**Kick-off: four-wheel-drive robot chassis**

Our dealers supply hobbyists and school clubs who build their own small robots. They keep asking for a sturdy rolling base that takes the customer's own boards and battery. We will sell the mechanics with motors fitted or ready to fit, but no battery, electronics or leads. Plan on 3,000 a year. This is a low-priced product, so cost weighs heavily, but it mustn't feel like a toy.

What it has to do:

- Carry 1 kg. At rest, that load may sit anywhere on top without tipping the robot.
- Run on dry, flat indoor floors at 0.3 m/s or more with the load on.
- Turn on the spot with the load centred, on anything from laminate to rubber matting (tyre friction up to 1).
- Run from a 6 V pack and draw no more than 16 W in continuous driving.
- Clear 15 mm underneath, for cables and door strips.
- Fit a 200 x 200 mm storage bay, 80 mm high, and weigh no more than 0.85 kg without load.
- Offer a flat area of at least 100 x 150 mm on top for boards on M3 spacers, with a way up for the motor leads.

Customers put it together at a kitchen table with screwdrivers and a hex key, without jigs. Worn wheels must be replaceable from what dealers already stock for model cars, and a failed motor must come out without stripping the rest of the robot.

We are a small sheet-metal and turned-parts shop. We don't mould plastics or cut gears, and we have one small press, so any tooling must be simple and earn its keep at this volume.

The designer's answer:

The hard requirement is the turn on the spot. Carrying 1 kg is easy, and so is 0.3 m/s on a flat floor. Turning a loaded four-wheeler is what sizes the motors.

**Turning by skidding**

Steered wheels would need linkages and still couldn't turn on the spot in any simple form. Driving the two sides in opposite directions needs no extra parts, but it drags the tyres sideways. Two motors with a belt along each side would also work, but each motor would need twice the torque, and the second axle on each side would need its own bearings. I choose four motors, one per wheel.

I take the chassis at 0.75 kg, so 1.75 kg loaded, or 4.3 N a wheel. With wheels at x = ±76 mm and y = ±52 mm, the share of tyre grip that has to come from the motor is 52/√(52² + 76²) = 0.56. At a friction of 1 and a 65 mm tyre, that is 0.56 x 4.3 x 0.0325 = 0.079 N m a wheel.

The motor I settle on is a bought 25 mm gearmotor for 6 V with a 47:1 metal spur gearbox: 120 rpm without load, 0.095 N m rated, 0.35 N m at stall. It covers the turn with a fifth in hand, part of which goes into rolling resistance. Half the ratio would double the speed but leave about 0.048 N m, which is too little. We cut no gears, so the whole unit comes in closed.

The wheel size is boxed in from both sides. An 80 mm wheel would fill the height limit and raise the torque to 0.097 N m, over the rating. A 55 mm wheel would leave 14.5 mm under the brackets, below the 15 mm asked. The 65 mm model-car wheel with a 12 mm hexagon sits between, and dealers stock it. It arrives with a chromed ABS rim, rubber tyre and sponge liner fitted, which suits a shop that moulds nothing.

Wheelbase comes from tipping. With the load at the very end of a 173 mm deck, it acts 34.5 mm beyond the axle. Taking the chassis at its lighter estimate, 0.73 kg x 52 mm = 38 kg mm holds against 1 kg x 34.5 mm. Below a wheelbase of about 100 mm it would tip. I set 104.

**One plate between the tyres**

A deck above the tyres could be wider, but it lifts the load and lengthens every motor mount. A deck between them already gives the area asked for, so I put the plate there: 120 x 173 x 2 mm, top face 52.5 mm above the floor, 3 mm clear of the tyres each side.

Its width follows from the motors, which lie crosswise in opposed pairs. Each is 51.8 mm from gearbox face to the end of its can, and the solder tabs add 4.2 mm. With the faces 116 mm apart, the cans are 12.4 mm apart and the tabs 4.0 mm endwise.

The plate is aluminium 6061-T6, laser cut and deburred; 3,000 a year doesn't justify a blanking die. With the load in the middle of one end, nearly all 17.2 N rests on one axle, and each wheel pushes up 8.6 N, 76 mm from the middle. That is 654 N mm. Along the midline, 149 mm of plate is left beside the holes, with a section modulus of 99 mm³, so the stress is 7 MPa, or 13 MPa if only half the length works. At a yield of about 240 MPa, strength doesn't set the thickness.

**Hanging the drives**

I could fold four lugs down from the deck. But 6061-T6 tends to crack at a tight bend, and one bad fold would scrap the whole plate. Four separate steel brackets are safer, and each drive then comes off alone.

A bracket is DC01, 2 mm thick, bent once with a 2 mm inside radius. At 12,000 a year I expect a plain follow die to pay against laser and brake. The foot lies under the deck and is tapped M3, so the customer has no nuts to hold beside the motor. The axle hangs 18 mm below the deck. That leaves 3.5 mm between foot and gearbox, and the M3 x 6 deck screws stand 2 mm into it.

The worst wheel load comes with the 1 kg on a corner of the deck: 0.75 x 9.81/2 + 9.81 x 136/152 = 12.5 N upward, with up to as much sideways at the floor if someone pushes the robot across it. At the line of the motor holes the leg has 26 - 7.3 - 2 x 3.4 = 11.9 mm of width left. The moment there is 12.5 x 17 + 12.5 x 32.5 = 619 N mm, which gives 78 MPa even with no help from the gearbox face. DC01 yields at 140 MPa or more, so it carries that.

No dowels locate the brackets. The 3.2 mm deck holes give an M3 screw 0.1 mm of play all round, at 10.6 mm from the pattern's middle, so toe can be out by about half a degree. A straight edge across both legs on a side squares them before the screws are tightened to 0.6 N m.

**From a 4 mm shaft to a 12 mm hexagon**

A brass coupler joins the gearmotor's D shaft to the wheel. It is turned from 12 mm hexagon bar, so the drive flats come with the stock. An M3 set screw bears on the shaft's flat, and an M4 x 8 screw holds the wheel on. The wheel screw stays dry, because thread lock can crack ABS. At 0.4 N m it clamps with about 0.4/(0.2 x 0.004) = 500 N, or 15 MPa under the head. ABS creeps, so a test must show that the dry screw stays tight. The hexagon carries the torque.

The wheel has no bearing of its own and hangs on the motor shaft. The weak section is the clip groove, 3.2 mm across and 15.9 mm inboard of the wheel's middle. With the same corner load and sideways push, 12.5 x 15.9 + 12.5 x 32.5 = 605 N mm on 3.2 mm³ gives about 190 MPa. Steel stands that now and then, and the load is only at a corner at rest. Turning on the spot with the load centred gives about 60 MPa, which reverses with every turn of the shaft. The sharp groove can double that; plain steel should endure it, but shaft life needs a test.

**Wiring and building it**

The product ends at eight bare solder tabs. The customer solders the leads first, while the tabs are free, and ties them to the cans. They go up through the 17.5 mm hole in the middle of the deck. Eight spare 3.2 mm holes take M3 spacers. Each motor draws 0.65 A at its rated torque and 2.2 A at stall, so the instructions will ask for a slow 0.8 A fuse per motor.

Then the bracket goes on the gearmotor, followed by the coupler and its set screw. Each drive goes up under the deck with four screws from above, and the wheels go on last. A worn wheel comes off with one screw, and a failed drive with four, once its leads are freed and any board over those screws is lifted off.

**Against the brief**

- Size: met, 178 x 173 x 65 mm in 200 x 200 x 80.
- Mass: met by estimate, 0.73 to 0.75 kg of 0.85.
- Load of 1 kg anywhere at rest: met for tipping and for deck and bracket strength; shaft life to be tested. The tipping margin at the deck's end is about a tenth (under 0.66 kg the chassis would tip, so the first must be weighed), and braking would use it up, so the load belongs between the axles when driving.
- Speed: π x 0.065 x 2 = 0.41 m/s without load. Rolling straight with the load on, at a resistance of 5% of the weight, takes 0.05 x 4.3 x 0.0325 = 0.007 N m a wheel. That is 2% of stall, so about 0.40 m/s remains. Met.
- Turning at a friction of 1: met, 0.079 N m, or 0.086 with the rolling resistance, against 0.095. At 1.4 it would take 0.11 N m, above the lasting rating but well below stall. The set screw's grip at stall is to be tested.
- Power: met, 4 x 0.65 x 6 = 15.6 W of 16 at the rated torque, and the turn takes less than that.
- Clearance: met, 19.5 mm under the brackets for 15 asked.
- Flat area and lead passage: met, 120 x 173 mm, though the deck screws' heads stand 2.3 mm above it, so the spacers must be taller than that.
- Hand tools: missed. A screwdriver and hex key do the screws, but squaring takes a ruler and the leads a soldering iron. The buyer has to allow both, or the brackets need locating tabs and the motors plug-in terminals.
- Wheels from stock: met.
- Single motor replacement: open. The other three drives stay on, but a 100 x 150 mm board covers all the deck screws and has to come off first. Unless the buyer agrees to that, the screws must move clear of it.
- Cost: not costed. Parts, shop time and whether the bracket die pays have to be worked out before release.
- Not a toy: deck, brackets and gears are metal, but the feel has to be judged on a sample.

I accept two more weak spots. There is no suspension, so on an uneven floor a wheel can lift. And 12.4 mm between opposed cans leaves no room for a pair of 12 mm encoders.

design.py (build123d, millimetres) builds the pieces and their assembly, and ends with product, the parts list, where each made piece names the folder of its shop programs. Its other words: bodies: what moves as one, the first standing still; joins: how the copies of a body hold; joints: a tree, each at 0 in the pose drawn; couples: gears, screws, belts and cables; rolls: how it runs on the floor; cables: drawn only; order: each copy with the way it comes from, and how far; show: about six seconds of the product at work; along: threaded on before the wire is fixed; carries: the load of its use; yearly: how many are made in a year; spec: the ratings, loads, sizes and flows of such a product; drives: what moves each axis; tools: tool points with their payload.

FILE: design.py
"""Four-wheel-drive robot chassis: one aluminium deck, four 25 mm gearmotors on brackets, four 65 mm wheels.

x runs along the axles, y along the deck. Drives and wheels are built about z, which points outward along the axle.
"""
from math import acos, atan2, cos, degrees, pi, radians, sin, sqrt, tan

from build123d import *


# ---- Layout
WHEELBASE = 104
TRACK = 152
TYRE_D = 65
AXLE_Z = TYRE_D / 2
AXLE_DROP = 18  # deck's underside to the axles
DECK_Z = AXLE_Z + AXLE_DROP
WHEEL_ANGLE = 180
ARROWS = (1, 1, -1, 1)  # a tyre goes on either way round; 1: its arrows point anticlockwise from outside
CORNERS = {"near left": (-1, -1), "near right": (1, -1), "far right": (1, 1), "far left": (-1, 1)}

# ---- Deck plate
DECK_W, DECK_L, DECK_T = 120, 173, 2
DECK_CORNER = 5
CABLE_HOLE = 17.5
DECK_HOLE = 3.2  # M3, ISO 273 fine: it holds a bracket square within about half a degree, and takes the buyer's spacers
SPARE_PITCH, SPARE_END, SPARE_SIDE = 40, 77.5, 50
M3_CLEAR, M3_CORE = 3.4, 2.5
FOOT_X = 41.5  # middle of a bracket's four screws
FOOT_PITCH_X, FOOT_PITCH_Y = 14, 16

# ---- Motor bracket
BRACKET_T = 2
BRACKET_W = 26
BRACKET_BEND = 2  # inside radius
FOOT_L = 29  # from the gearbox face inward
FOOT_CORNER = 3
FOOT_WINDOW = 8  # the die's pilot hole
THREAD_MOUTH = 3.4  # countersink that leads a deck screw into the foot, which is tapped through
BOSS_HOLE = 7.3  # centres the gearmotor's boss
FACE_X = DECK_W / 2 - BRACKET_T  # the leg is flush with the deck's edge
FOOT_IN = FACE_X - FOOT_X

# ---- Hex coupler: 12 mm model-car wheel hexagon on a 4 mm D shaft
HEX_AF = 12
HEX_L = 6
COUPLER_D = 11  # flush with the set screw
COUPLER_L = 18
COUPLER_BORE, COUPLER_BORE_L = 4, 8.8  # the shaft stops on its shoulder, which keeps the coupler 1 off the bush
PRE_REAM, PRE_REAM_L = 3.8, 0.6  # what the drill leaves beyond the reamer
COUPLER_THREAD_L = 8
COUPLER_EDGE, BORE_LEAD = 1, 0.3  # chamfers; the larger clears the motor screws' heads
HEX_LEAD = 1  # chamfer on the hexagon's corners
SET_SCREW_AT = 5  # from the coupler's inner end
M4_CLEAR, M4_CORE = 4.5, 3.3

# ---- Wheel: the stock 65 mm model-car wheel, bought with its tyre on. Its rim: z = 0 is the middle plane
WHEEL_W = 26
RIM_D = 52
LIP_T, LIP_EDGE = 1.4, 0.4
LIP_BORE = 46.8
STEP_BORE, STEP_DEPTH = 40.6, 2  # ring behind the spokes' ends
BARREL_BORE, BACK_STEP = 44.6, 1.2
BARREL_D = 47  # well between the bead ribs
SEAT_D, SEAT_W = 49, 4.2  # bead grooves
RIB_T = 1.4  # bead ribs
SPOKES = 10
SPOKE_ROOT, SPOKE_TIP = 3.8, 2.1  # widths at hub and lip
WINDOW_CORNER = 0.8
SPOKE_BACK, SPOKE_HEEL = 8.6, 1  # their backs, and the radius from there into the hub
HUB_SINK, CROWN_R, TIP_SINK = 1.5, 16, 0.7  # the face is crowned, level with the lip at CROWN_R
HUB_D = 16.6
HUB_RING, HUB_RING_DEPTH = 13.2, 0.8
WELL_D, WELL_Z = 10.4, 5.5  # the wheel screw bears on its floor
WEB_T = 2
SOCKET_AF, SOCKET_L, SOCKET_LEAD = 12.2, 5, 0.4
DRAFT = 1

# Its tyre and liner
TREAD_DEPTH = 1
TREAD_DROP = 0.7  # of the crown at the shoulders
SHOULDER_Z, SHOULDER_R = 9.5, 3.2
SIDEWALL_R, SIDEWALL_SINK = 27.5, 0.2  # where the tyre is widest, just behind the rim's lip
TYRE_WALL, ROOM_ROUND = 1.6, 0.9  # side wall, and the hollow's round end
BEAD_STRETCH = 0.6  # on the radius, over groove and lip alike
BEAD_SQUEEZE = 0.3  # on each flank: wedged in their grooves, the beads carry the torque
BEAD_LEAD = 0.6  # chamfer
CENTRE_RIB = 1
TREAD_PAIRS = 15  # of one long and one short block
BLOCK_LENGTHS = (4.6, 3.6)
BLOCK_W, BLOCK_SLANT, BLOCK_DRAFT = 2.8, 3, 10
BLOCK_ROWS = (1.5, 5.5)  # inner edges of the two rows that form an arrow
SHOULDER_ARCS = (9, 7)  # degrees
LINER_W, LINER_T = 12, 6  # sponge ring between the bead ribs

# ---- Gearmotor, bought as one closed unit and drawn with its parts: z = 0 is its face
GEARBOX_D, GEARBOX_L = 25, 21
COVER_T, PLATE_T, SEAM = 4.5, 4.5, 0.2
MOUNT_PITCH = 17  # two M3 threads, the usual face of a 25 mm gearmotor
BOSS_D, BOSS_H = 7, 2.5
SHAFT_D, SHAFT_FLAT, SHAFT_L, FLAT_L = 4, 3.5, 12.5, 8  # 4 mm D shaft
SHAFT_PLAY, SHAFT_LEAD = 0.03, 0.3
CAN_D, CAN_L, CAN_EDGE = 24.4, 30.8, 0.6
NOSE_D, NOSE_H = 6.4, 1.5  # bearing bosses at both ends of the motor
TAB_W, TAB_T, TAB_H, TAB_GAP, TAB_HOLE = 2.1, 0.3, 4.2, 18.1, 1
TAB_ANGLE = 110  # from the line of the mounting holes
RATED_NM, STALL_NM, NO_LOAD_RPM = 0.095, 0.35, 120
# Inside the gearbox: five spur meshes, 47:1
RING_BORE, SPIGOT = 23.6, 0.5
AIR = 0.2  # room beside heads, clips and turning parts
MODULE, PRESSURE_ANGLE, SHIFT, BACKLASH = 0.4, 20, 0.3, 0.03
MOTOR_TEETH, OUTPUT_TEETH = 12, 24
CLUSTERS, WHEEL_TEETH, PINION_TEETH = 4, 22, 10  # like gears, each a wheel with its pinion
GEAR_STEP, GEAR_FACE, OUTPUT_FACE, END_PLAY = 2.2, 1.5, 2, 0.05
PINION_L = 4
PIN_D, PIN_SEAT, PIN_BOSS = 2, 2, 2.8
BUSH_D = 6
CLIP_D, CLIP_T, CLIP_GROOVE, CLIP_MOUTH = 5.4, 0.4, 3.2, 2.6
TIE_D, TIE_L, TIE_HEAD, TIE_HEAD_H, TIE_SINK = 2, 18, 4, 1.6, 1.9  # housing screws
PLATE_SCREW_L, PLATE_SCREW_SINK = 4, 2.7
# Inside the motor: two ferrite arcs, three poles, two leaf brushes
CAN_WALL, CAN_FRONT = 0.8, 1.2
MAGNET_BORE, MAGNET_L, MAGNET_ARC = 16.6, 17, 130
ROTOR_D, STACK_L, STACK_FROM_FRONT = 16, 14, 13.5
POLES, POLE_W, POLE_ARC, SHOE_T, YOKE_D = 3, 2.4, 100, 1, 5
COIL_IN, COIL_OUT, COIL_T, LEAD_T = 2.6, 5.8, 2, 0.3
SPINDLE_D = 2
MOTOR_BUSH_D, MOTOR_BUSH_L = 4.8, 2
COMMUTATOR_D, HUB_COLLAR = 4, 0.5
SEGMENT_T, SEGMENT_GAP, RISER_W, RISER_R = 0.3, 0.4, 1.2, 4
CAP_L, CAP_FLOOR, CAP_WALL = 4, 1.5, 1
BRUSH_L, BRUSH_W, BRUSH_T, BRUSH_AT = 10, 2, 0.15, 2
BRUSH_PRESS = 0.2  # the commutator bends each leaf aside by this much

# ---- Screws: thread, length, head diameter, head height
M3_SCREW = (3, 6, 5.3, 2.3)  # ISO 7045, heads at the low limit
M4_SCREW = (4, 8, 8, 3.1)  # ISO 7045
SET_SCREW_D, SET_SCREW_L, SET_SCREW_KEY = 3, 4, 1.5  # ISO 4026

# ---- Worked out
SIDE = WHEEL_W / 2
SEAT_OUT = SIDE - LIP_T
SEAT_IN = SEAT_OUT - SEAT_W
RIB_IN = SEAT_IN - RIB_T
BEAD_R = SEAT_D / 2 - BEAD_STRETCH
SOCKET_Z = WELL_Z - WEB_T
WHEEL_Z = TRACK / 2 - FACE_X
COUPLER_Z = WHEEL_Z + SOCKET_Z - COUPLER_L
LINER_D = BARREL_D + 2 * LINER_T
ROOM_FRONT, ROOM_BACK = -COVER_T - SPIGOT, PLATE_T + SPIGOT - GEARBOX_L
CLUSTER_L = 2 * GEAR_STEP - END_PLAY
CAN_BORE = CAN_D - 2 * CAN_WALL
CAN_END = -GEARBOX_L - CAN_L
STACK_Z = -GEARBOX_L - STACK_FROM_FRONT
COMMUTATOR_Z = CAN_END + CAP_FLOOR + AIR
RISER_Z = STACK_Z - STACK_L / 2 - COIL_T - LEAD_T
BRUSH_HEEL = TAB_GAP / 2 + BRUSH_T
BRUSH_ANGLE = degrees(acos(((COMMUTATOR_D + BRUSH_T) / 2 - BRUSH_PRESS) / BRUSH_HEEL))  # from a tab to where its leaf bears, which is a magnet's middle
PINION_Z = ROOM_BACK + GEAR_FACE + AIR - PINION_L

PAST = 0.1  # a cutting shape runs this far beyond the face that it opens
UP = (Align.CENTER, Align.CENTER, Align.MIN)
DOWN = (Align.CENTER, Align.CENTER, Align.MAX)


def polar(radius, angle):
    return radius * cos(radians(angle)), radius * sin(radians(angle))


def lean(length, angle=DRAFT):
    """What a drafted wall of this length gains across."""
    return length * tan(radians(angle))


def corners_at(sketch, *points):
    return [sketch.vertices().sort_by_distance((*point, 0))[0] for point in points]


def grid(pitch_x, pitch_y, x=0, y=0):
    return [(x + i * pitch_x / 2, y + j * pitch_y / 2) for j in (-1, 1) for i in (-1, 1)]


DECK_SCREWS = [at for side, end in CORNERS.values() for at in grid(FOOT_PITCH_X, FOOT_PITCH_Y, side * FOOT_X, end * WHEELBASE / 2)]
SPARE_HOLES = [(i * SPARE_PITCH, end * SPARE_END) for end in (-1, 1) for i in (-1, 0, 1)] + [(-SPARE_SIDE, 0), (SPARE_SIDE, 0)]
FOOT_THREADS = grid(FOOT_PITCH_Y, FOOT_PITCH_X, 0, -FOOT_IN)  # x and z in the bracket
MOUNT_HOLES = [(-MOUNT_PITCH / 2, 0), (MOUNT_PITCH / 2, 0)]
TIE_HOLES = [(0, -MOUNT_PITCH / 2), (0, MOUNT_PITCH / 2)]

# The clusters sit in turn on two pins; three centre distances fix the pins.
FIRST_REACH = MODULE * (MOTOR_TEETH + WHEEL_TEETH) / 2
LAST_REACH = MODULE * (OUTPUT_TEETH + PINION_TEETH) / 2
PIN_SPAN = MODULE * (PINION_TEETH + WHEEL_TEETH) / 2
PIN_ANGLE = degrees(acos((FIRST_REACH**2 + LAST_REACH**2 - PIN_SPAN**2) / (2 * FIRST_REACH * LAST_REACH))) / 2
PINS = [polar(FIRST_REACH, PIN_ANGLE), polar(LAST_REACH, -PIN_ANGLE)]
GEAR_AXES = [(0, 0), *PINS, *PINS, (0, 0)]  # rotor, four clusters, output
MESHES = list(zip([MOTOR_TEETH] + CLUSTERS * [PINION_TEETH], CLUSTERS * [WHEEL_TEETH] + [OUTPUT_TEETH]))


def gear_angles():
    """How far each member of the train is turned, so that every tooth faces a gap."""
    angles = [WHEEL_ANGLE]
    for k, (pinion, wheel) in reversed(list(enumerate(MESHES))):
        (x0, y0), (x1, y1) = GEAR_AXES[k], GEAR_AXES[k + 1]
        line = degrees(atan2(y1 - y0, x1 - x0))
        angles.insert(0, (line + ((line + 180 - angles[0]) * wheel - 180) / pinion) % (360 / pinion))
    return angles


# ======== Made pieces

def make_deck_plate():
    with BuildPart() as deck:
        with BuildSketch():
            RectangleRounded(DECK_W, DECK_L, DECK_CORNER)
        extrude(amount=DECK_T)
        Hole(CABLE_HOLE / 2)
        with Locations(DECK_SCREWS + SPARE_HOLES):
            Hole(DECK_HOLE / 2)
    return deck.part


def make_motor_bracket():
    """The gearbox seats on z = 0; the foot, at +y, turns inward above it."""
    under = AXLE_DROP - BRACKET_T
    with BuildPart() as bracket:
        with BuildSketch(Plane.YZ) as section:
            Polygon((0, 0), (under, 0), (under, -FOOT_L), (AXLE_DROP, -FOOT_L), (AXLE_DROP, BRACKET_T), (0, BRACKET_T), align=None)
            fillet(corners_at(section, (under, 0)), BRACKET_BEND)
            fillet(corners_at(section, (AXLE_DROP, BRACKET_T)), BRACKET_BEND + BRACKET_T)
        extrude(amount=BRACKET_W / 2, both=True)
        fillet(bracket.edges().filter_by(Axis.Y).group_by(Axis.Z)[0], FOOT_CORNER)
        Cylinder(BRACKET_W / 2, BRACKET_T, align=UP)
        with BuildSketch():
            Circle(BOSS_HOLE / 2)
            with Locations(MOUNT_HOLES):
                Circle(M3_CLEAR / 2)
        extrude(amount=BRACKET_T, mode=Mode.SUBTRACT)
        with Locations(Plane((0, AXLE_DROP, 0), x_dir=(-1, 0, 0), z_dir=(0, 1, 0))):
            with Locations((0, -FOOT_IN)):
                Hole(FOOT_WINDOW / 2, BRACKET_T)
            with Locations(FOOT_THREADS):
                CounterSinkHole(M3_SCREW[0] / 2, THREAD_MOUTH / 2, BRACKET_T, 90)  # tapped M3
    return bracket.part


def make_hex_coupler():
    """z = 0 faces the gearbox; the set screw stands at +y."""
    body, corner, bore, thread = COUPLER_D / 2, HEX_AF / sqrt(3), COUPLER_BORE / 2, M4_SCREW[0] / 2
    with BuildPart() as coupler:
        with BuildSketch():
            RegularPolygon(HEX_AF / 2, 6, major_radius=False)
        extrude(amount=COUPLER_L)
        with BuildSketch(Plane.XZ):
            Polygon((0, 0), (body - COUPLER_EDGE, 0), (body, COUPLER_EDGE), (body, COUPLER_L - HEX_L),
                    (corner - HEX_LEAD, COUPLER_L - HEX_L), (corner + HEX_LEAD, COUPLER_L - HEX_L + 2 * HEX_LEAD),
                    (corner + HEX_LEAD, COUPLER_L - 2 * HEX_LEAD), (corner - HEX_LEAD, COUPLER_L), (0, COUPLER_L), align=None)
        revolve(axis=Axis.Z, mode=Mode.INTERSECT)
        # From the inner end: reamed bore, shoulder, core hole, and the M4 thread of the wheel screw
        Cylinder(bore, COUPLER_BORE_L, align=UP, mode=Mode.SUBTRACT)
        Cylinder(PRE_REAM / 2, COUPLER_BORE_L + PRE_REAM_L, align=UP, mode=Mode.SUBTRACT)
        Hole(M4_CORE / 2)
        with Locations((0, 0, COUPLER_L)):
            Cylinder(thread, COUPLER_THREAD_L, align=DOWN, mode=Mode.SUBTRACT)
        mouths = [edge for edge in coupler.edges().filter_by(GeomType.CIRCLE) if edge.radius < bore + BORE_LEAD]
        chamfer(ShapeList(mouths).sort_by(Axis.Z)[:: len(mouths) - 1], BORE_LEAD)
        with BuildSketch(Plane.XZ):
            with Locations((0, SET_SCREW_AT)):
                Circle(SET_SCREW_D / 2)
        extrude(amount=-body, mode=Mode.SUBTRACT)
    return coupler.part


# ======== The bought wheel, part by part

def spoke_window():
    """The opening between two spokes, about +x."""
    half, reach = 180 / SPOKES, LIP_BORE / 2 - LIP_EDGE
    narrowing = (SPOKE_ROOT - SPOKE_TIP) / (LIP_BORE - HUB_D)
    root, tip = (Vector(r, narrowing * (r - HUB_D / 2) - SPOKE_ROOT / 2).rotate(Axis.Z, half) for r in (HUB_D / 2, RIM_D / 2))
    apex = root.X - root.Y * (tip.X - root.X) / (tip.Y - root.Y)
    with BuildSketch(Plane((0, 0, SIDE + PAST), x_dir=(1, 0, 0), z_dir=(0, 0, -1))) as window:
        Polygon((apex, 0), (tip.X, -tip.Y), (tip.X, tip.Y), align=None)
        Circle(reach, mode=Mode.INTERSECT)
        fillet([corner for corner in window.vertices() if corner.X < reach - PAST], WINDOW_CORNER)
    return window.sketch


def make_rim():
    """+z is the spoked face."""
    lip, seat, well = RIM_D / 2, SEAT_D / 2, BARREL_D / 2
    face, step, bore, hub = LIP_BORE / 2, STEP_BORE / 2, BARREL_BORE / 2, HUB_D / 2
    flank = lean(lip - seat, 3 * DRAFT)
    hub_face, hub_end, in_lip = SIDE - HUB_SINK, SOCKET_Z - SOCKET_L, (face + seat) / 2
    grooves = [(lip, SIDE), (lip, SEAT_OUT + flank), (seat, SEAT_OUT), (seat, SEAT_IN), (lip, SEAT_IN - flank), (lip, RIB_IN + flank), (well, RIB_IN)]
    with BuildPart() as rim:
        # Crowned face with its ten windows
        in_hub, heel_z = hub - PAST / 2, SPOKE_BACK - SPOKE_HEEL - PAST
        with BuildSketch(Plane.XZ) as spokes:
            with BuildLine():
                crown = ThreePointArc((HUB_RING / 2, hub_face), (CROWN_R, SIDE), (in_lip, SIDE - TIP_SINK))
                Polyline(crown @ 1, (in_lip, SPOKE_BACK), (in_hub, SPOKE_BACK), (in_hub, heel_z), (HUB_RING / 2, heel_z), crown @ 0)
            make_face()
            fillet(corners_at(spokes, (in_hub, SPOKE_BACK)), SPOKE_HEEL)
        revolve(axis=Axis.Z)
        window = extrude(spoke_window(), amount=SIDE - heel_z + 2 * PAST, taper=2 * DRAFT, mode=Mode.PRIVATE)
        with PolarLocations(0, SPOKES):
            add(window, mode=Mode.SUBTRACT)
        # Barrel: two lips, two bead grooves, the step behind the spokes
        with BuildSketch(Plane.XZ) as barrel:
            Polygon(*[(r, -z) for r, z in grooves], *reversed(grooves),
                    (face, SIDE), (face - lean(STEP_DEPTH), SIDE - STEP_DEPTH), (step, SIDE - STEP_DEPTH),
                    (step - lean(SIDE - STEP_DEPTH - SPOKE_BACK), SPOKE_BACK), (bore - lean(SIDE + SPOKE_BACK, DRAFT / 2), SPOKE_BACK),
                    (bore, BACK_STEP - SIDE), (face - lean(BACK_STEP), BACK_STEP - SIDE), (face, -SIDE), align=None)
            sharp = corners_at(barrel, (step, SPOKE_BACK), (face, SIDE - STEP_DEPTH))
            fillet([corner for corner in barrel.vertices() if corner not in sharp], LIP_EDGE)
        revolve(axis=Axis.Z)
        # Hub: ring, screw well, web
        with BuildSketch(Plane.XZ) as boss:
            ring_z = hub_face - HUB_RING_DEPTH
            Polygon((M4_CLEAR / 2, hub_end), (hub - lean(SPOKE_BACK - hub_end), hub_end), (hub, SPOKE_BACK), (HUB_RING / 2, SPOKE_BACK), (HUB_RING / 2, ring_z),
                    (WELL_D / 2, ring_z), (WELL_D / 2 - lean(ring_z - WELL_Z), WELL_Z), (M4_CLEAR / 2, WELL_Z), align=None)
            fillet(corners_at(boss, (WELL_D / 2, ring_z), (WELL_D / 2, WELL_Z)), LIP_EDGE)
        revolve(axis=Axis.Z)
        # Socket for the 12 mm wheel hexagon
        with BuildSketch(Plane.XY.offset(SOCKET_Z)):
            RegularPolygon(SOCKET_AF / 2, 6, major_radius=False)
        extrude(amount=-SOCKET_L, taper=-DRAFT / 2, mode=Mode.SUBTRACT)
        chamfer(rim.edges().filter_by(GeomType.LINE).filter_by_position(Axis.Z, hub_end - PAST, hub_end + PAST), SOCKET_LEAD)
    return rim.part


def tread_skin():
    """Half section of the running surface, before its pattern is cut."""
    crown, shoulder = TYRE_D / 2, TYRE_D / 2 - TREAD_DROP
    floor = shoulder - SHOULDER_R
    with BuildSketch() as skin:
        with BuildLine():
            ThreePointArc((shoulder, -SHOULDER_Z), (crown, 0), (shoulder, SHOULDER_Z))
            Polyline((shoulder, SHOULDER_Z), (floor, SHOULDER_Z), (floor, -SHOULDER_Z), (shoulder, -SHOULDER_Z))
        make_face()
    return skin.sketch


def tyre_room():
    """Half section of the hollow inside the tyre, open between the beads."""
    crown, wall, bead, shelf = LINER_D / 2, SIDE - TYRE_WALL, SEAT_IN - BEAD_SQUEEZE, RIM_D / 2 - BEAD_STRETCH
    with BuildSketch() as room:
        with BuildLine():
            side = Polyline((crown, LINER_W / 2), (crown, 0), (BEAD_R, 0), (BEAD_R, bead + BEAD_LEAD), (BEAD_R + BEAD_LEAD, bead),
                            (shelf, bead), ((RIM_D + TYRE_WALL) / 2, wall - ROOM_ROUND))
            heel = TangentArc(side @ 1, (crown - TREAD_DROP, wall - ROOM_ROUND), tangent=side % 1)
            TangentArc(side @ 0, heel @ 1, tangent=(0, 1))
        make_face()
        mirror(about=Plane.XZ)
    return room.sketch


def make_tyre():
    """As moulded, before its beads are stretched on. The arrows point anticlockwise, seen from +z."""
    crown, shoulder = TYRE_D / 2, TYRE_D / 2 - TREAD_DROP
    shelf, flank = RIM_D / 2 - BEAD_STRETCH, SEAT_OUT + BEAD_SQUEEZE
    pitch = 180 / TREAD_PAIRS
    with BuildPart() as pattern:
        for k, length in enumerate(BLOCK_LENGTHS):
            # Two arrows of two diamonds each, across the tread
            with BuildSketch(Plane.YZ.rotated((0, 0, k * pitch)).offset(crown)):
                for row, way in zip(BLOCK_ROWS, (1, -1)):
                    with Locations((0, row + BLOCK_W / 2)):
                        inner, outer = -way * BLOCK_SLANT / 2, way * BLOCK_SLANT / 2
                        Polygon((inner - length / 2, -BLOCK_W / 2), (inner + length / 2, -BLOCK_W / 2),
                                (outer + length / 2, BLOCK_W / 2), (outer - length / 2, BLOCK_W / 2), align=None)
                mirror(about=Plane.XZ)
            extrude(amount=-2 * TREAD_DEPTH, taper=-BLOCK_DRAFT)
        revolve(Plane.XZ * tread_skin(), Axis.Z, mode=Mode.INTERSECT)
        for k, arc in enumerate(SHOULDER_ARCS):
            # Shoulder blocks, which wrap over the edge
            with BuildSketch(Plane.XZ.rotated((0, 0, k * pitch - arc / 2 - degrees(BLOCK_SLANT / 2 / crown)))):
                with BuildLine():
                    edge = RadiusArc((shoulder, SHOULDER_Z), (shoulder - SHOULDER_R, SHOULDER_Z + SHOULDER_R), -SHOULDER_R)
                    Polyline(edge @ 1, (SIDEWALL_R, SHOULDER_Z + SHOULDER_R), (SIDEWALL_R, SHOULDER_Z - lean(SHOULDER_R, BLOCK_DRAFT)), edge @ 0)
                make_face()
                mirror(about=Plane.XZ)
            revolve(axis=Axis.Z, revolution_arc=arc)
        revolve(Plane.XZ * tyre_room(), Axis.Z, mode=Mode.SUBTRACT)
    with BuildPart() as tyre:
        # Carcass with its beads and the unbroken centre rib
        with BuildSketch(Plane.XZ):
            with BuildLine():
                root = (crown - TREAD_DEPTH, CENTRE_RIB / 2 + lean(TREAD_DEPTH, BLOCK_DRAFT))
                rib = Polyline((crown, 0), (crown, CENTRE_RIB / 2), root)
                floor = TangentArc(root, (shoulder - TREAD_DEPTH, SHOULDER_Z - TREAD_DEPTH / 2), tangent=(0, 1))
                wall = TangentArc(floor @ 1, (SIDEWALL_R, SIDE - SIDEWALL_SINK), tangent=floor % 1)
                heel = TangentArc(wall @ 1, (shelf, SIDE - 2 * SIDEWALL_SINK), tangent=wall % 1)
                Polyline(heel @ 1, (shelf, flank), (BEAD_R + BEAD_LEAD, flank), (BEAD_R, flank - BEAD_LEAD), (BEAD_R, 0), rib @ 0)
            make_face()
            mirror(about=Plane.XZ)
        revolve(axis=Axis.Z)
        revolve(Plane.XZ * tyre_room(), Axis.Z, mode=Mode.SUBTRACT)
        with PolarLocations(0, TREAD_PAIRS):
            add(pattern.part)
    return tyre.part


def make_tyre_liner():
    with BuildPart() as liner:
        with BuildSketch():
            Circle(LINER_D / 2)
            Circle(BARREL_D / 2, mode=Mode.SUBTRACT)
        extrude(amount=LINER_W / 2, both=True)
    return liner.part


# ======== Bought screws

def make_pan_screw(d, length, head_d, head_h):
    """Pan head with a cross recess."""
    with BuildPart() as screw:
        with BuildSketch(Plane.XZ) as section:
            with BuildLine():
                side = Polyline((0, head_h), (0, -length), (0.38 * d, -length), (d / 2, 0.12 * d - length), (d / 2, 0), (head_d / 2, 0), (head_d / 2, 0.7 * head_h))
                TangentArc(side @ 0, side @ 1, tangent=(1, 0))
            make_face()
            fillet(corners_at(section, (head_d / 2, 0.7 * head_h)), 0.1 * head_d)
        revolve(axis=Axis.Z)
        with Locations((0, 0, head_h)):
            Cone(0.06 * head_d, 0.2 * head_d, 0.7 * head_h, align=DOWN, mode=Mode.SUBTRACT)
        for plane in (Plane.XZ, Plane.YZ):
            with BuildSketch(plane):
                Polygon((-0.1 * head_d, 0.3 * head_h), (0.1 * head_d, 0.3 * head_h), (0.3 * head_d, head_h), (-0.3 * head_d, head_h), align=None)
            extrude(amount=0.07 * head_d, both=True, mode=Mode.SUBTRACT)
    return screw.part


def make_set_screw():
    with BuildPart() as screw:
        Cylinder(SET_SCREW_D / 2, SET_SCREW_L, align=DOWN)
        chamfer(screw.edges().sort_by(Axis.Z)[0], 0.12 * SET_SCREW_D)
        with BuildSketch():
            RegularPolygon(SET_SCREW_KEY / 2, 6, major_radius=False)
        extrude(amount=-SET_SCREW_KEY, mode=Mode.SUBTRACT)
    return screw.part


# ======== The bought gearmotor, part by part

def gear_outline(teeth, shift):
    """Involute teeth, the first on +x."""
    angle = radians(PRESSURE_ANGLE)
    pitch = MODULE * teeth / 2
    base, root, tip = pitch * cos(angle), pitch - MODULE * (1.25 - shift), pitch + MODULE * (1 + shift)
    at_base = (MODULE * (pi / 2 + 2 * shift * tan(angle)) - BACKLASH) / (2 * pitch) + tan(angle) - angle

    def flank(r, side):
        roll = acos(min(base / r, 1))
        return polar(r, side * degrees(at_base - tan(roll) + roll))

    with BuildSketch() as tooth:
        with BuildLine():
            for side in (-1, 1):
                ThreePointArc(flank(base, side), flank((base + tip) / 2, side), flank(tip, side))
            Line(flank(tip, -1), flank(tip, 1))
            Polyline(flank(base, -1), flank(root - PAST, -1), flank(root - PAST, 1), flank(base, 1))
        make_face()
    with BuildSketch() as gear:
        Circle(root)
        with PolarLocations(0, teeth):
            add(tooth.sketch)
    return gear.sketch


def make_gearbox_cover():
    with BuildPart() as cover:
        Cylinder(GEARBOX_D / 2, COVER_T, align=DOWN)
        chamfer(cover.edges().filter_by(GeomType.CIRCLE), SEAM)
        Cylinder(RING_BORE / 2, -ROOM_FRONT, align=DOWN)
        with Locations((*PINS[0], ROOM_FRONT)):
            Cylinder(PIN_BOSS / 2, GEAR_STEP, align=DOWN)
        with Locations([(*pin, ROOM_FRONT + PIN_SEAT) for pin in PINS]):
            Cylinder(PIN_D / 2, PIN_SEAT + GEAR_STEP, align=DOWN, mode=Mode.SUBTRACT)
        Hole(BUSH_D / 2)
        with Locations(MOUNT_HOLES):
            Hole(M3_SCREW[0] / 2)
        with Locations(TIE_HOLES):
            CounterBoreHole((TIE_D + AIR) / 2, TIE_HEAD / 2 + AIR, TIE_SINK)
    return cover.part


def make_gearbox_ring():
    with BuildPart() as ring:
        with Locations((0, 0, -COVER_T)):
            Cylinder(GEARBOX_D / 2, GEARBOX_L - COVER_T - PLATE_T, align=DOWN)
        chamfer(ring.edges().filter_by(GeomType.CIRCLE), SEAM)
        Hole(RING_BORE / 2)
    return ring.part


def make_gearbox_plate():
    with BuildPart() as plate:
        with Locations((0, 0, -GEARBOX_L)):
            Cylinder(GEARBOX_D / 2, PLATE_T, align=UP)
            chamfer(plate.edges().filter_by(GeomType.CIRCLE), SEAM)
            Cylinder(RING_BORE / 2, PLATE_T + SPIGOT, align=UP)
        with Locations((*PINS[1], ROOM_BACK)):
            Cylinder(PIN_BOSS / 2, GEAR_STEP - END_PLAY, align=UP)
        with Locations([(*pin, ROOM_BACK - PIN_SEAT) for pin in PINS]):
            Cylinder(PIN_D / 2, PIN_SEAT + GEAR_STEP, align=UP, mode=Mode.SUBTRACT)
        with Locations((0, 0, ROOM_BACK)):
            Hole(NOSE_D / 2)
            with Locations(TIE_HOLES):
                Hole(TIE_D / 2)
            with Locations(MOUNT_HOLES):
                CounterBoreHole(M3_CLEAR / 2, (M3_SCREW[2] + AIR) / 2, PLATE_SCREW_SINK)
    return plate.part


def make_output_bush():
    with BuildPart() as bush:
        Cylinder(BOSS_D / 2, BOSS_H, align=UP)
        chamfer(bush.edges().sort_by(Axis.Z)[-1], SEAM)
        Cylinder(BUSH_D / 2, -ROOM_FRONT, align=DOWN)
        with Locations((0, 0, BOSS_H)):
            CounterBoreHole(SHAFT_D / 2, (CLIP_D + AIR) / 2, CLIP_T + END_PLAY)
    return bush.part


def make_output_shaft():
    with BuildPart() as shaft:
        with Locations((0, 0, SHAFT_L)):
            Cylinder((SHAFT_D - SHAFT_PLAY) / 2, SHAFT_L - ROOM_FRONT + END_PLAY + OUTPUT_FACE, align=DOWN)
        chamfer(shaft.edges().sort_by(Axis.Z)[-1], SHAFT_LEAD)
        with Locations((0, SHAFT_FLAT - SHAFT_D / 2, SHAFT_L)):
            Box(SHAFT_D, SHAFT_D, FLAT_L, align=(Align.CENTER, Align.MIN, Align.MAX), mode=Mode.SUBTRACT)
        with BuildSketch(Plane.XY.offset(BOSS_H)):
            Circle(SHAFT_D / 2)
            Circle(CLIP_GROOVE / 2, mode=Mode.SUBTRACT)
        extrude(amount=-CLIP_T, mode=Mode.SUBTRACT)
    return shaft.part


def make_shaft_clip():
    with BuildPart() as clip:
        with BuildSketch(Plane.XY.offset(BOSS_H)):
            Circle(CLIP_D / 2)
            Circle(CLIP_GROOVE / 2, mode=Mode.SUBTRACT)
            Rectangle(CLIP_D, CLIP_MOUTH, align=(Align.MIN, Align.CENTER), mode=Mode.SUBTRACT)
        extrude(amount=-CLIP_T)
    return clip.part


def make_output_gear():
    with BuildPart() as gear:
        extrude(Plane.XY.offset(ROOM_FRONT - END_PLAY) * gear_outline(OUTPUT_TEETH, -SHIFT), amount=-OUTPUT_FACE)
        Hole((SHAFT_D - SHAFT_PLAY) / 2)
    return gear.part


def make_cluster_gear():
    """A wheel on z = 0 with its pinion toward the output."""
    with BuildPart() as gear:
        extrude(gear_outline(WHEEL_TEETH, -SHIFT), amount=GEAR_FACE)
        extrude(gear_outline(PINION_TEETH, SHIFT), amount=CLUSTER_L - END_PLAY)
        Hole((PIN_D + SHAFT_PLAY) / 2)
    return gear.part


def make_gear_pin():
    with BuildPart() as pin:
        with Locations((0, 0, ROOM_BACK - PIN_SEAT)):
            Cylinder(PIN_D / 2, ROOM_FRONT - ROOM_BACK + 2 * PIN_SEAT, align=UP)
    return pin.part


def make_motor_pinion():
    with BuildPart() as pinion:
        extrude(Plane.XY.offset(PINION_Z) * gear_outline(MOTOR_TEETH, SHIFT), amount=PINION_L)
        Hole(SPINDLE_D / 2, GEARBOX_L)
    return pinion.part


def make_motor_can():
    with BuildPart() as can:
        with Locations((0, 0, -GEARBOX_L)):
            Cylinder(CAN_D / 2, CAN_L, align=DOWN)
            fillet(can.edges().sort_by(Axis.Z)[-1], CAN_EDGE)
            Cylinder(NOSE_D / 2, NOSE_H, align=UP)
        with Locations((0, 0, CAN_END)):
            Cylinder(CAN_BORE / 2, CAN_L - CAN_FRONT, align=UP, mode=Mode.SUBTRACT)
        Hole(MOTOR_BUSH_D / 2, -CAN_END)
        with Locations(MOUNT_HOLES):
            Hole(M3_SCREW[0] / 2, -CAN_END)
    return can.part


def make_motor_magnet():
    with BuildPart() as magnet:
        with BuildSketch(Plane.XZ.rotated((0, 0, -MAGNET_ARC / 2))):
            with Locations((MAGNET_BORE / 2, STACK_Z)):
                Rectangle((CAN_BORE - MAGNET_BORE) / 2, MAGNET_L, align=(Align.MIN, Align.CENTER))
        revolve(axis=Axis.Z, revolution_arc=MAGNET_ARC)
    return magnet.part


def make_motor_bush():
    with BuildPart() as bush:
        Cylinder(MOTOR_BUSH_D / 2, MOTOR_BUSH_L, align=DOWN)
        Hole((SPINDLE_D + SHAFT_PLAY) / 2)
    return bush.part


def make_motor_end_cap():
    with BuildPart() as cap:
        with Locations((0, 0, CAN_END)):
            Cylinder(NOSE_D / 2, NOSE_H, align=DOWN)
            fillet(cap.edges().sort_by(Axis.Z)[0], CAN_EDGE)
            Cylinder(CAN_BORE / 2, CAP_L, align=UP)
        with Locations((0, 0, CAN_END + CAP_FLOOR)):
            Cylinder(CAN_BORE / 2 - CAP_WALL, CAP_L, align=UP, mode=Mode.SUBTRACT)
            CounterBoreHole(SPINDLE_D / 2 + AIR, MOTOR_BUSH_D / 2, MOTOR_BUSH_L, depth=MOTOR_BUSH_L + AIR)
        with BuildSketch(Plane.XY.offset(CAN_END)):
            with PolarLocations((TAB_GAP + TAB_W) / 2, 2, TAB_ANGLE):
                Rectangle(TAB_W, TAB_T)
        extrude(amount=CAP_L, mode=Mode.SUBTRACT)
    return cap.part


def make_motor_brush():
    """A solder tab on +x, and its leaf, which presses on the commutator."""
    leaf_z = COMMUTATOR_Z + BRUSH_AT
    with BuildPart() as brush:
        with BuildSketch(Plane.XZ) as tab:
            with Locations(((TAB_GAP + TAB_W) / 2, CAN_END - TAB_H)):
                Rectangle(TAB_W, leaf_z + BRUSH_W / 2 - CAN_END + TAB_H, align=(Align.CENTER, Align.MIN))
                fillet(tab.vertices().group_by(Axis.Y)[0], TAB_W / 3)
                with Locations((0, TAB_W / 2)):
                    Circle(TAB_HOLE / 2, mode=Mode.SUBTRACT)
        extrude(amount=TAB_T / 2, both=True)
        with BuildSketch(Plane.XY.offset(leaf_z)):
            with Locations(Location((BRUSH_HEEL, 0), 90 + BRUSH_ANGLE)):
                Rectangle(BRUSH_L, BRUSH_T, align=(Align.MIN, Align.CENTER))
        extrude(amount=BRUSH_W / 2, both=True)
    return brush.part


def make_motor_rotor():
    """Spindle and three-pole lamination stack."""
    with BuildPart() as rotor:
        with BuildSketch(Plane.XY.offset(STACK_Z)):
            Circle(ROTOR_D / 2)
            Circle(ROTOR_D / 2 - SHOE_T, mode=Mode.SUBTRACT)
            with PolarLocations(0, POLES, 180 / POLES):
                Rectangle(ROTOR_D, radians(360 / POLES - POLE_ARC) * ROTOR_D / 2, align=(Align.MIN, Align.CENTER), mode=Mode.SUBTRACT)
            with PolarLocations(0, POLES):
                Rectangle((ROTOR_D - SHOE_T) / 2, POLE_W, align=(Align.MIN, Align.CENTER))
            Circle(YOKE_D / 2)
        extrude(amount=STACK_L / 2, both=True)
        with BuildSketch(Plane.XY.offset(PINION_Z + PINION_L)):
            Circle(SPINDLE_D / 2)
        extrude(amount=CAN_END + CAP_FLOOR - MOTOR_BUSH_L - PINION_Z - PINION_L)
        with Locations((0, 0, -GEARBOX_L + NOSE_H - MOTOR_BUSH_L - AIR)):
            Cylinder(COMMUTATOR_D / 2, CAN_FRONT, align=DOWN)  # thrust collar
    return rotor.part


def make_rotor_coil():
    """Enamelled wire round the pole on +x. Its two ends go to the risers on either side, which joins the three coils in a delta."""
    start = ((COIL_IN + COIL_OUT) / 2, POLE_W / 4)
    riser = Vector(RISER_R - RISER_W / 2, -RISER_W / 4).rotate(Axis.Z, 180 / POLES)
    with BuildPart() as coil:
        with BuildSketch(Plane.YZ.offset(COIL_IN)):
            with Locations((0, STACK_Z)):
                RectangleRounded(POLE_W + 2 * COIL_T, STACK_L + 2 * COIL_T, COIL_T)
                Rectangle(POLE_W, STACK_L, mode=Mode.SUBTRACT)
        extrude(amount=COIL_OUT - COIL_IN)
        with BuildSketch(Plane.XY.offset(RISER_Z)):
            SlotCenterPoint((Vector(start) + riser) / 2, riser, LEAD_T)
            mirror(about=Plane.XZ)
        extrude(amount=2 * LEAD_T)
    return coil.part


def make_commutator_hub():
    """It keeps the segments off the spindle, and holds them between two collars."""
    with BuildPart() as hub:
        with BuildSketch(Plane.XY.offset(COMMUTATOR_Z)):
            Circle(COMMUTATOR_D / 2)
            Circle(SPINDLE_D / 2, mode=Mode.SUBTRACT)
        extrude(amount=STACK_Z - STACK_L / 2 - COMMUTATOR_Z)
        with BuildSketch(Plane.XY.offset(RISER_Z)):
            Circle(COMMUTATOR_D / 2)
            Circle(COMMUTATOR_D / 2 - SEGMENT_T, mode=Mode.SUBTRACT)
        extrude(amount=COMMUTATOR_Z + HUB_COLLAR - RISER_Z, mode=Mode.SUBTRACT)
    return hub.part


def make_commutator_segment():
    """One of three separate copper shells, with its riser on +x, which lies between two poles."""
    arc = 360 / POLES - degrees(2 * SEGMENT_GAP / COMMUTATOR_D)
    with BuildPart() as segment:
        with BuildSketch(Plane.XZ.rotated((0, 0, -arc / 2))):
            with Locations((COMMUTATOR_D / 2, RISER_Z)):
                Rectangle(SEGMENT_T, RISER_Z - COMMUTATOR_Z - HUB_COLLAR, align=Align.MAX)
        revolve(axis=Axis.Z, revolution_arc=arc)
        with Locations((RISER_R, 0, RISER_Z)):
            Box(RISER_R - COMMUTATOR_D / 2 + SEGMENT_T, RISER_W, SEGMENT_T, align=(Align.MAX, Align.CENTER, Align.MAX))
    return segment.part


# ======== Places

DRIVES = [Plane((side * FACE_X, end * WHEELBASE / 2, AXLE_Z), x_dir=(0, side, 0), z_dir=(side, 0, 0)).location for side, end in CORNERS.values()]
SHAFTS = [drive * Rot(0, 0, WHEEL_ANGLE) for drive in DRIVES]
WHEELS = [shaft * Pos(0, 0, WHEEL_Z) for shaft in SHAFTS]
GEAR_ANGLES = gear_angles()
ROTORS = [drive * Rot(0, 0, GEAR_ANGLES[0]) for drive in DRIVES]
CLUSTER_PLACES = [Pos(*GEAR_AXES[k + 1], ROOM_BACK + END_PLAY + k * GEAR_STEP) * Rot(0, 0, GEAR_ANGLES[k + 1]) for k in range(CLUSTERS)]

if __name__ == "__main__":
    deck, bracket, coupler = make_deck_plate(), make_motor_bracket(), make_hex_coupler()
    rim, tyre, liner = make_rim(), make_tyre(), make_tyre_liner()
    m3_screw, m4_screw, set_screw = make_pan_screw(*M3_SCREW), make_pan_screw(*M4_SCREW), make_set_screw()
    cover, ring, plate, pin = make_gearbox_cover(), make_gearbox_ring(), make_gearbox_plate(), make_gear_pin()
    bush, shaft, clip, output_gear, cluster = make_output_bush(), make_output_shaft(), make_shaft_clip(), make_output_gear(), make_cluster_gear()
    tie_screw = make_pan_screw(TIE_D, TIE_L, TIE_HEAD, TIE_HEAD_H)
    plate_screw = make_pan_screw(M3_SCREW[0], PLATE_SCREW_L, *M3_SCREW[2:])
    can, magnet, motor_bush, end_cap, brush = make_motor_can(), make_motor_magnet(), make_motor_bush(), make_motor_end_cap(), make_motor_brush()
    rotor, coil, hub, segment, pinion = make_motor_rotor(), make_rotor_coil(), make_commutator_hub(), make_commutator_segment(), make_motor_pinion()
    assembly = Compound(children=[
        Location((0, 0, DECK_Z)) * deck,  # Deck plate-1
        *[Pos(x, y, DECK_Z + DECK_T) * m3_screw for x, y in DECK_SCREWS],  # Deck screw, thread lock
        *[drive * bracket for drive in DRIVES],  # Motor bracket
        *[drive * Pos(x, y, BRACKET_T) * m3_screw for drive in DRIVES for x, y in MOUNT_HOLES],  # Motor screw, thread lock
        *[place * Pos(0, 0, COUPLER_Z) * coupler for place in SHAFTS],  # Hex coupler
        *[place * Pos(0, SHAFT_FLAT - SHAFT_D / 2 + SET_SCREW_L, COUPLER_Z + SET_SCREW_AT) * Rot(-90, 0, 0) * set_screw for place in SHAFTS],  # Set screw, thread lock
        *[wheel * rim for wheel in WHEELS],  # Rim
        *[wheel * Rot(0, 90 - 90 * way, 0) * tyre for wheel, way in zip(WHEELS, ARROWS)],  # Tyre
        *[wheel * liner for wheel in WHEELS],  # Tyre liner
        *[wheel * Pos(0, 0, WELL_Z) * m4_screw for wheel in WHEELS],  # Wheel screw
        *[drive * cover for drive in DRIVES],  # Gearbox cover
        *[drive * ring for drive in DRIVES],  # Gearbox ring
        *[drive * plate for drive in DRIVES],  # Gearbox plate
        *[drive * Pos(x, y, -TIE_SINK) * tie_screw for drive in DRIVES for x, y in TIE_HOLES],  # Gearbox screw
        *[drive * Pos(x, y, ROOM_BACK - PLATE_SCREW_SINK) * plate_screw for drive in DRIVES for x, y in MOUNT_HOLES],  # Gearbox plate screw
        *[drive * Pos(x, y, 0) * pin for drive in DRIVES for x, y in PINS],  # Gear pin
        *[drive * bush for drive in DRIVES],  # Output bush
        *[place * shaft for place in SHAFTS],  # Output shaft
        *[place * clip for place in SHAFTS],  # Shaft clip
        *[place * output_gear for place in SHAFTS],  # Output gear
        *[drive * CLUSTER_PLACES[0] * cluster for drive in DRIVES],  # First gear
        *[drive * CLUSTER_PLACES[1] * cluster for drive in DRIVES],  # Second gear
        *[drive * CLUSTER_PLACES[2] * cluster for drive in DRIVES],  # Third gear
        *[drive * CLUSTER_PLACES[3] * cluster for drive in DRIVES],  # Fourth gear
        *[drive * can for drive in DRIVES],  # Motor can
        *[drive * Rot(0, 0, TAB_ANGLE + BRUSH_ANGLE + turn) * magnet for drive in DRIVES for turn in (0, 180)],  # Motor magnet
        *[drive * Pos(0, 0, z) * motor_bush for drive in DRIVES for z in (NOSE_H - GEARBOX_L, CAN_END + CAP_FLOOR)],  # Motor bush
        *[drive * end_cap for drive in DRIVES],  # Motor end cap
        *[drive * Rot(0, 0, TAB_ANGLE + turn) * brush for drive in DRIVES for turn in (0, 180)],  # Motor brush and tab
        *[place * rotor for place in ROTORS],  # Motor rotor
        *[place * Rot(0, 0, k * 360 / POLES) * coil for place in ROTORS for k in range(POLES)],  # Rotor coil
        *[place * hub for place in ROTORS],  # Commutator hub
        *[place * Rot(0, 0, (k + 0.5) * 360 / POLES) * segment for place in ROTORS for k in range(POLES)],  # Commutator segment
        *[place * pinion for place in ROTORS],  # Motor pinion
    ])


# ======== Product

WHEEL = f"model-car wheel {TYRE_D} x {WHEEL_W}, {HEX_AF} mm hexagon, chromed rim with rubber tyre and sponge liner fitted"
GEARMOTOR = f"gear motor 25 mm, 6 V, {NO_LOAD_RPM} rpm, {RATED_NM} N m, spur gearbox 47:1, stall {STALL_NM} N m at 2.2 A"
STAGES = ["First gear", "Second gear", "Third gear", "Fourth gear"]
# The gearmotor's parts: copies in one unit, material, finish, grams. Together they weigh 88 g.
GEARMOTOR_PARTS = {
    "Gearbox cover": (1, "zinc", "zinc steel", 14),
    "Gearbox ring": (1, "steel", "zinc steel", 5),
    "Gearbox plate": (1, "zinc", "zinc steel", 13.5),
    "Gearbox screw": (2, "steel", "zinc steel", 0.5),
    "Gearbox plate screw": (2, "steel", "zinc steel", 0.5),
    "Gear pin": (2, "steel", "steel", 0.4),
    "Output bush": (1, "brass", "brass", 1.2),
    "Output shaft": (1, "steel", "steel", 1.8),
    "Shaft clip": (1, "steel", "blackened steel", 0.04),
    "Output gear": (1, "steel", "steel", 0.8),
    **{stage: (1, "steel", "steel", 0.8) for stage in STAGES},
    "Motor can": (1, "steel", "zinc steel", 17),
    "Motor magnet": (2, "ferrite", "dark grey", 5.5),
    "Motor bush": (2, "bronze", "bronze", 0.2),
    "Motor end cap": (1, "PA6", "black plastic", 0.8),
    "Motor brush and tab": (2, "phosphor bronze", "nickel", 0.07),
    "Motor rotor": (1, "steel", "steel", 10),
    "Rotor coil": (3, "copper", "copper", 1.9),
    "Commutator hub": (1, "PBT-GF30", "black plastic", 0.1),
    "Commutator segment": (POLES, "copper", "copper", 0.07),
    "Motor pinion": (1, "brass", "brass", 0.5),
}
ROTOR_PARTS = ["Motor rotor", "Rotor coil", "Commutator hub", "Commutator segment", "Motor pinion"]
WHEEL_PARTS = ["Output shaft", "Shaft clip", "Output gear", "Hex coupler", "Set screw, thread lock", "Rim", "Tyre", "Tyre liner", "Wheel screw"]
PER_CORNER = {"Deck screw, thread lock": len(FOOT_THREADS), "Motor screw, thread lock": len(MOUNT_HOLES), **{name: part[0] for name, part in GEARMOTOR_PARTS.items()}}


def copies(n, *names):
    """The copies of these pieces at corner n."""
    return [f"{name}-{(n - 1) * PER_CORNER.get(name, 1) + k + 1}" for name in names for k in range(PER_CORNER.get(name, 1))]


def thread(d, pitch, start, end):
    return {"male": False, "d": d, "pitch": pitch, "from": list(start), "to": list(end)}


pieces = {
    "Deck plate": {"folder": "deck_plate", "material": "aluminium 6061-T6", "finish": "aluminium"},
    "Motor bracket": {"folder": "motor_bracket", "material": "steel DC01", "finish": "blackened steel"},
    "Hex coupler": {"folder": "hex_coupler", "material": "brass C360", "finish": "brass"},
    "Rim": {"bought": WHEEL, "material": "ABS", "finish": "chrome", "grams": 12},
    "Tyre": {"bought": WHEEL, "material": "rubber NR", "finish": "black rubber", "grams": 19},
    "Tyre liner": {"bought": WHEEL, "material": "foam", "finish": "grey foam", "grams": 1},
    "Deck screw, thread lock": {"bought": "ISO7045 M3x6", "finish": "blackened steel"},
    "Motor screw, thread lock": {"bought": "ISO7045 M3x6", "finish": "blackened steel"},
    # The wheel screw runs in free and dry, as thread lock cracks ABS: 0.4 N m clamps the rim with 500 N, 15 MPa under the head.
    # The hexagon carries the torque, not the screw
    "Wheel screw": {"bought": "ISO7045 M4x8", "finish": "blackened steel"},
    "Set screw, thread lock": {"bought": "ISO4026 M3x4", "finish": "blackened steel"},
    **{name: {"bought": GEARMOTOR, "material": material, "finish": finish, "grams": grams} for name, (_, material, finish, grams) in GEARMOTOR_PARTS.items()},
}
pieces["Gearbox cover"]["threads"] = [thread(3, 0.5, (x, y, 0), (x, y, ROOM_FRONT)) for x, y in MOUNT_HOLES]

bodies, joints, couples, joins, drives = {"chassis": []}, [], [], [], []
order = [{"put": ["Deck plate-1"]}]
for n, (corner, (side, end)) in enumerate(CORNERS.items(), 1):
    members = {f"{corner} rotor": ROTOR_PARTS, **{f"{corner} {stage.lower()}": [stage] for stage in STAGES}, f"{corner} wheel": WHEEL_PARTS}
    train, gears = list(members), copies(n, "Motor pinion", *STAGES, "Output gear")
    for name, axis in zip(train, GEAR_AXES):
        bodies[name] = copies(n, *members[name])
        joints.append({"name": name, "type": "hinge", "on": "chassis", "moves": name, "at": list((DRIVES[n - 1] * Pos(*axis)).position), "axis": [1, 0, 0]})
    couples += [{"follows": train[k], "drive": train[k + 1], "ratio": -wheel / pinion, "between": gears[k:k + 2]} for k, (pinion, wheel) in reversed(list(enumerate(MESHES)))]
    joins.append([*copies(n, "Tyre", "Rim"), "press"])
    # The speed is without load; at the rated torque, about a quarter of the stall, three quarters of it are left.
    drives.append({"joint": train[-1], "by": copies(n, "Motor can", "Motor rotor"), "rated": RATED_NM, "peak": STALL_NM, "speed": NO_LOAD_RPM * 6, "brake": False})
    outward = [side, 0, 0]
    order += [
        {"group": f"{corner} drive", "steps": [
            {"put": copies(n, *GEARMOTOR_PARTS)},
            {"put": copies(n, "Motor bracket"), "from": outward, "travel": 45},
            {"put": copies(n, "Motor screw, thread lock"), "from": outward, "travel": 15},
            {"put": copies(n, "Hex coupler"), "from": outward, "travel": 15},
            {"put": copies(n, "Set screw, thread lock"), "from": [0, 0, -1], "travel": 15}]},
        {"put": [f"@{corner} drive"], "from": [0, 0, -1], "travel": 30},
        # The screws go in loose; a straight edge across both bracket legs of a side squares the axles, and they then take 0.6 N m
        {"put": copies(n, "Deck screw, thread lock"), "from": [0, 0, 1], "travel": 15},
    ]
for n, (corner, (side, end)) in enumerate(CORNERS.items(), 1):
    order += [
        {"put": copies(n, "Rim", "Tyre", "Tyre liner"), "from": [side, 0, 0], "travel": 30},
        {"put": copies(n, "Wheel screw"), "from": [side, 0, 0], "travel": 20},
    ]

product = {
    "name": "Four-wheel-drive aluminium robot chassis",
    "yearly": 3000,
    "pieces": pieces,
    "bodies": bodies,
    "joins": joins,
    "joints": joints,
    "couples": couples,
    "drives": drives,
    "rolls": {"along": [0, -1, 0], "wheels": [[f"{corner} wheel", f"Tyre-{n}"] for n, corner in enumerate(CORNERS, 1)]},
    "tools": [{"on": "Deck plate-1", "at": [0, 0, DECK_Z + DECK_T], "payload_kg": 1}],
    "carries": [{"on": ["Deck plate-1"], "newtons": 10}],
    # Electrics: the chassis is sold without battery, driver or leads, and ends at the eight solder tabs. The buyer adds the rest:
    # Supply: a 6 V pack, through a main switch, which is the stop, and a slow 5 A fuse for the wiring (2.6 A at rated torque).
    # Left motors: in parallel on one H-bridge channel, 4.4 A at stall; right motors: on a second, poles reversed.
    # Each motor has a slow 0.8 A fuse of its own (IEC 60127, T): it carries the rated 0.65 A, and opens on a stall
    # of 2.2 A within about 10 s, in which the winding warms by 60 K.
    # Two leads of 0.5 mm2 and 100 nF are soldered to each motor before its drive goes under the deck. The leads are
    # tied to the can, which takes their pull off the tabs, and go up through the deck's middle hole in one sleeve.
    # There is no brake, encoder, sensor or fan.
    "cables": [],
    "order": order,
    "show": [{"move": {"roll": 250}, "seconds": 2}, {"move": {"roll": -150}, "seconds": 2.5}, {"move": {"roll": 0}, "seconds": 1.5}],
    "spec": {"size": [TRACK + WHEEL_W, DECK_L, TYRE_D], "grams": 730, "volts": 6, "watts": 16,
             "loads": [{"joint": f"{corner} wheel", "newton_metres": STALL_NM} for corner in CORNERS]},
}
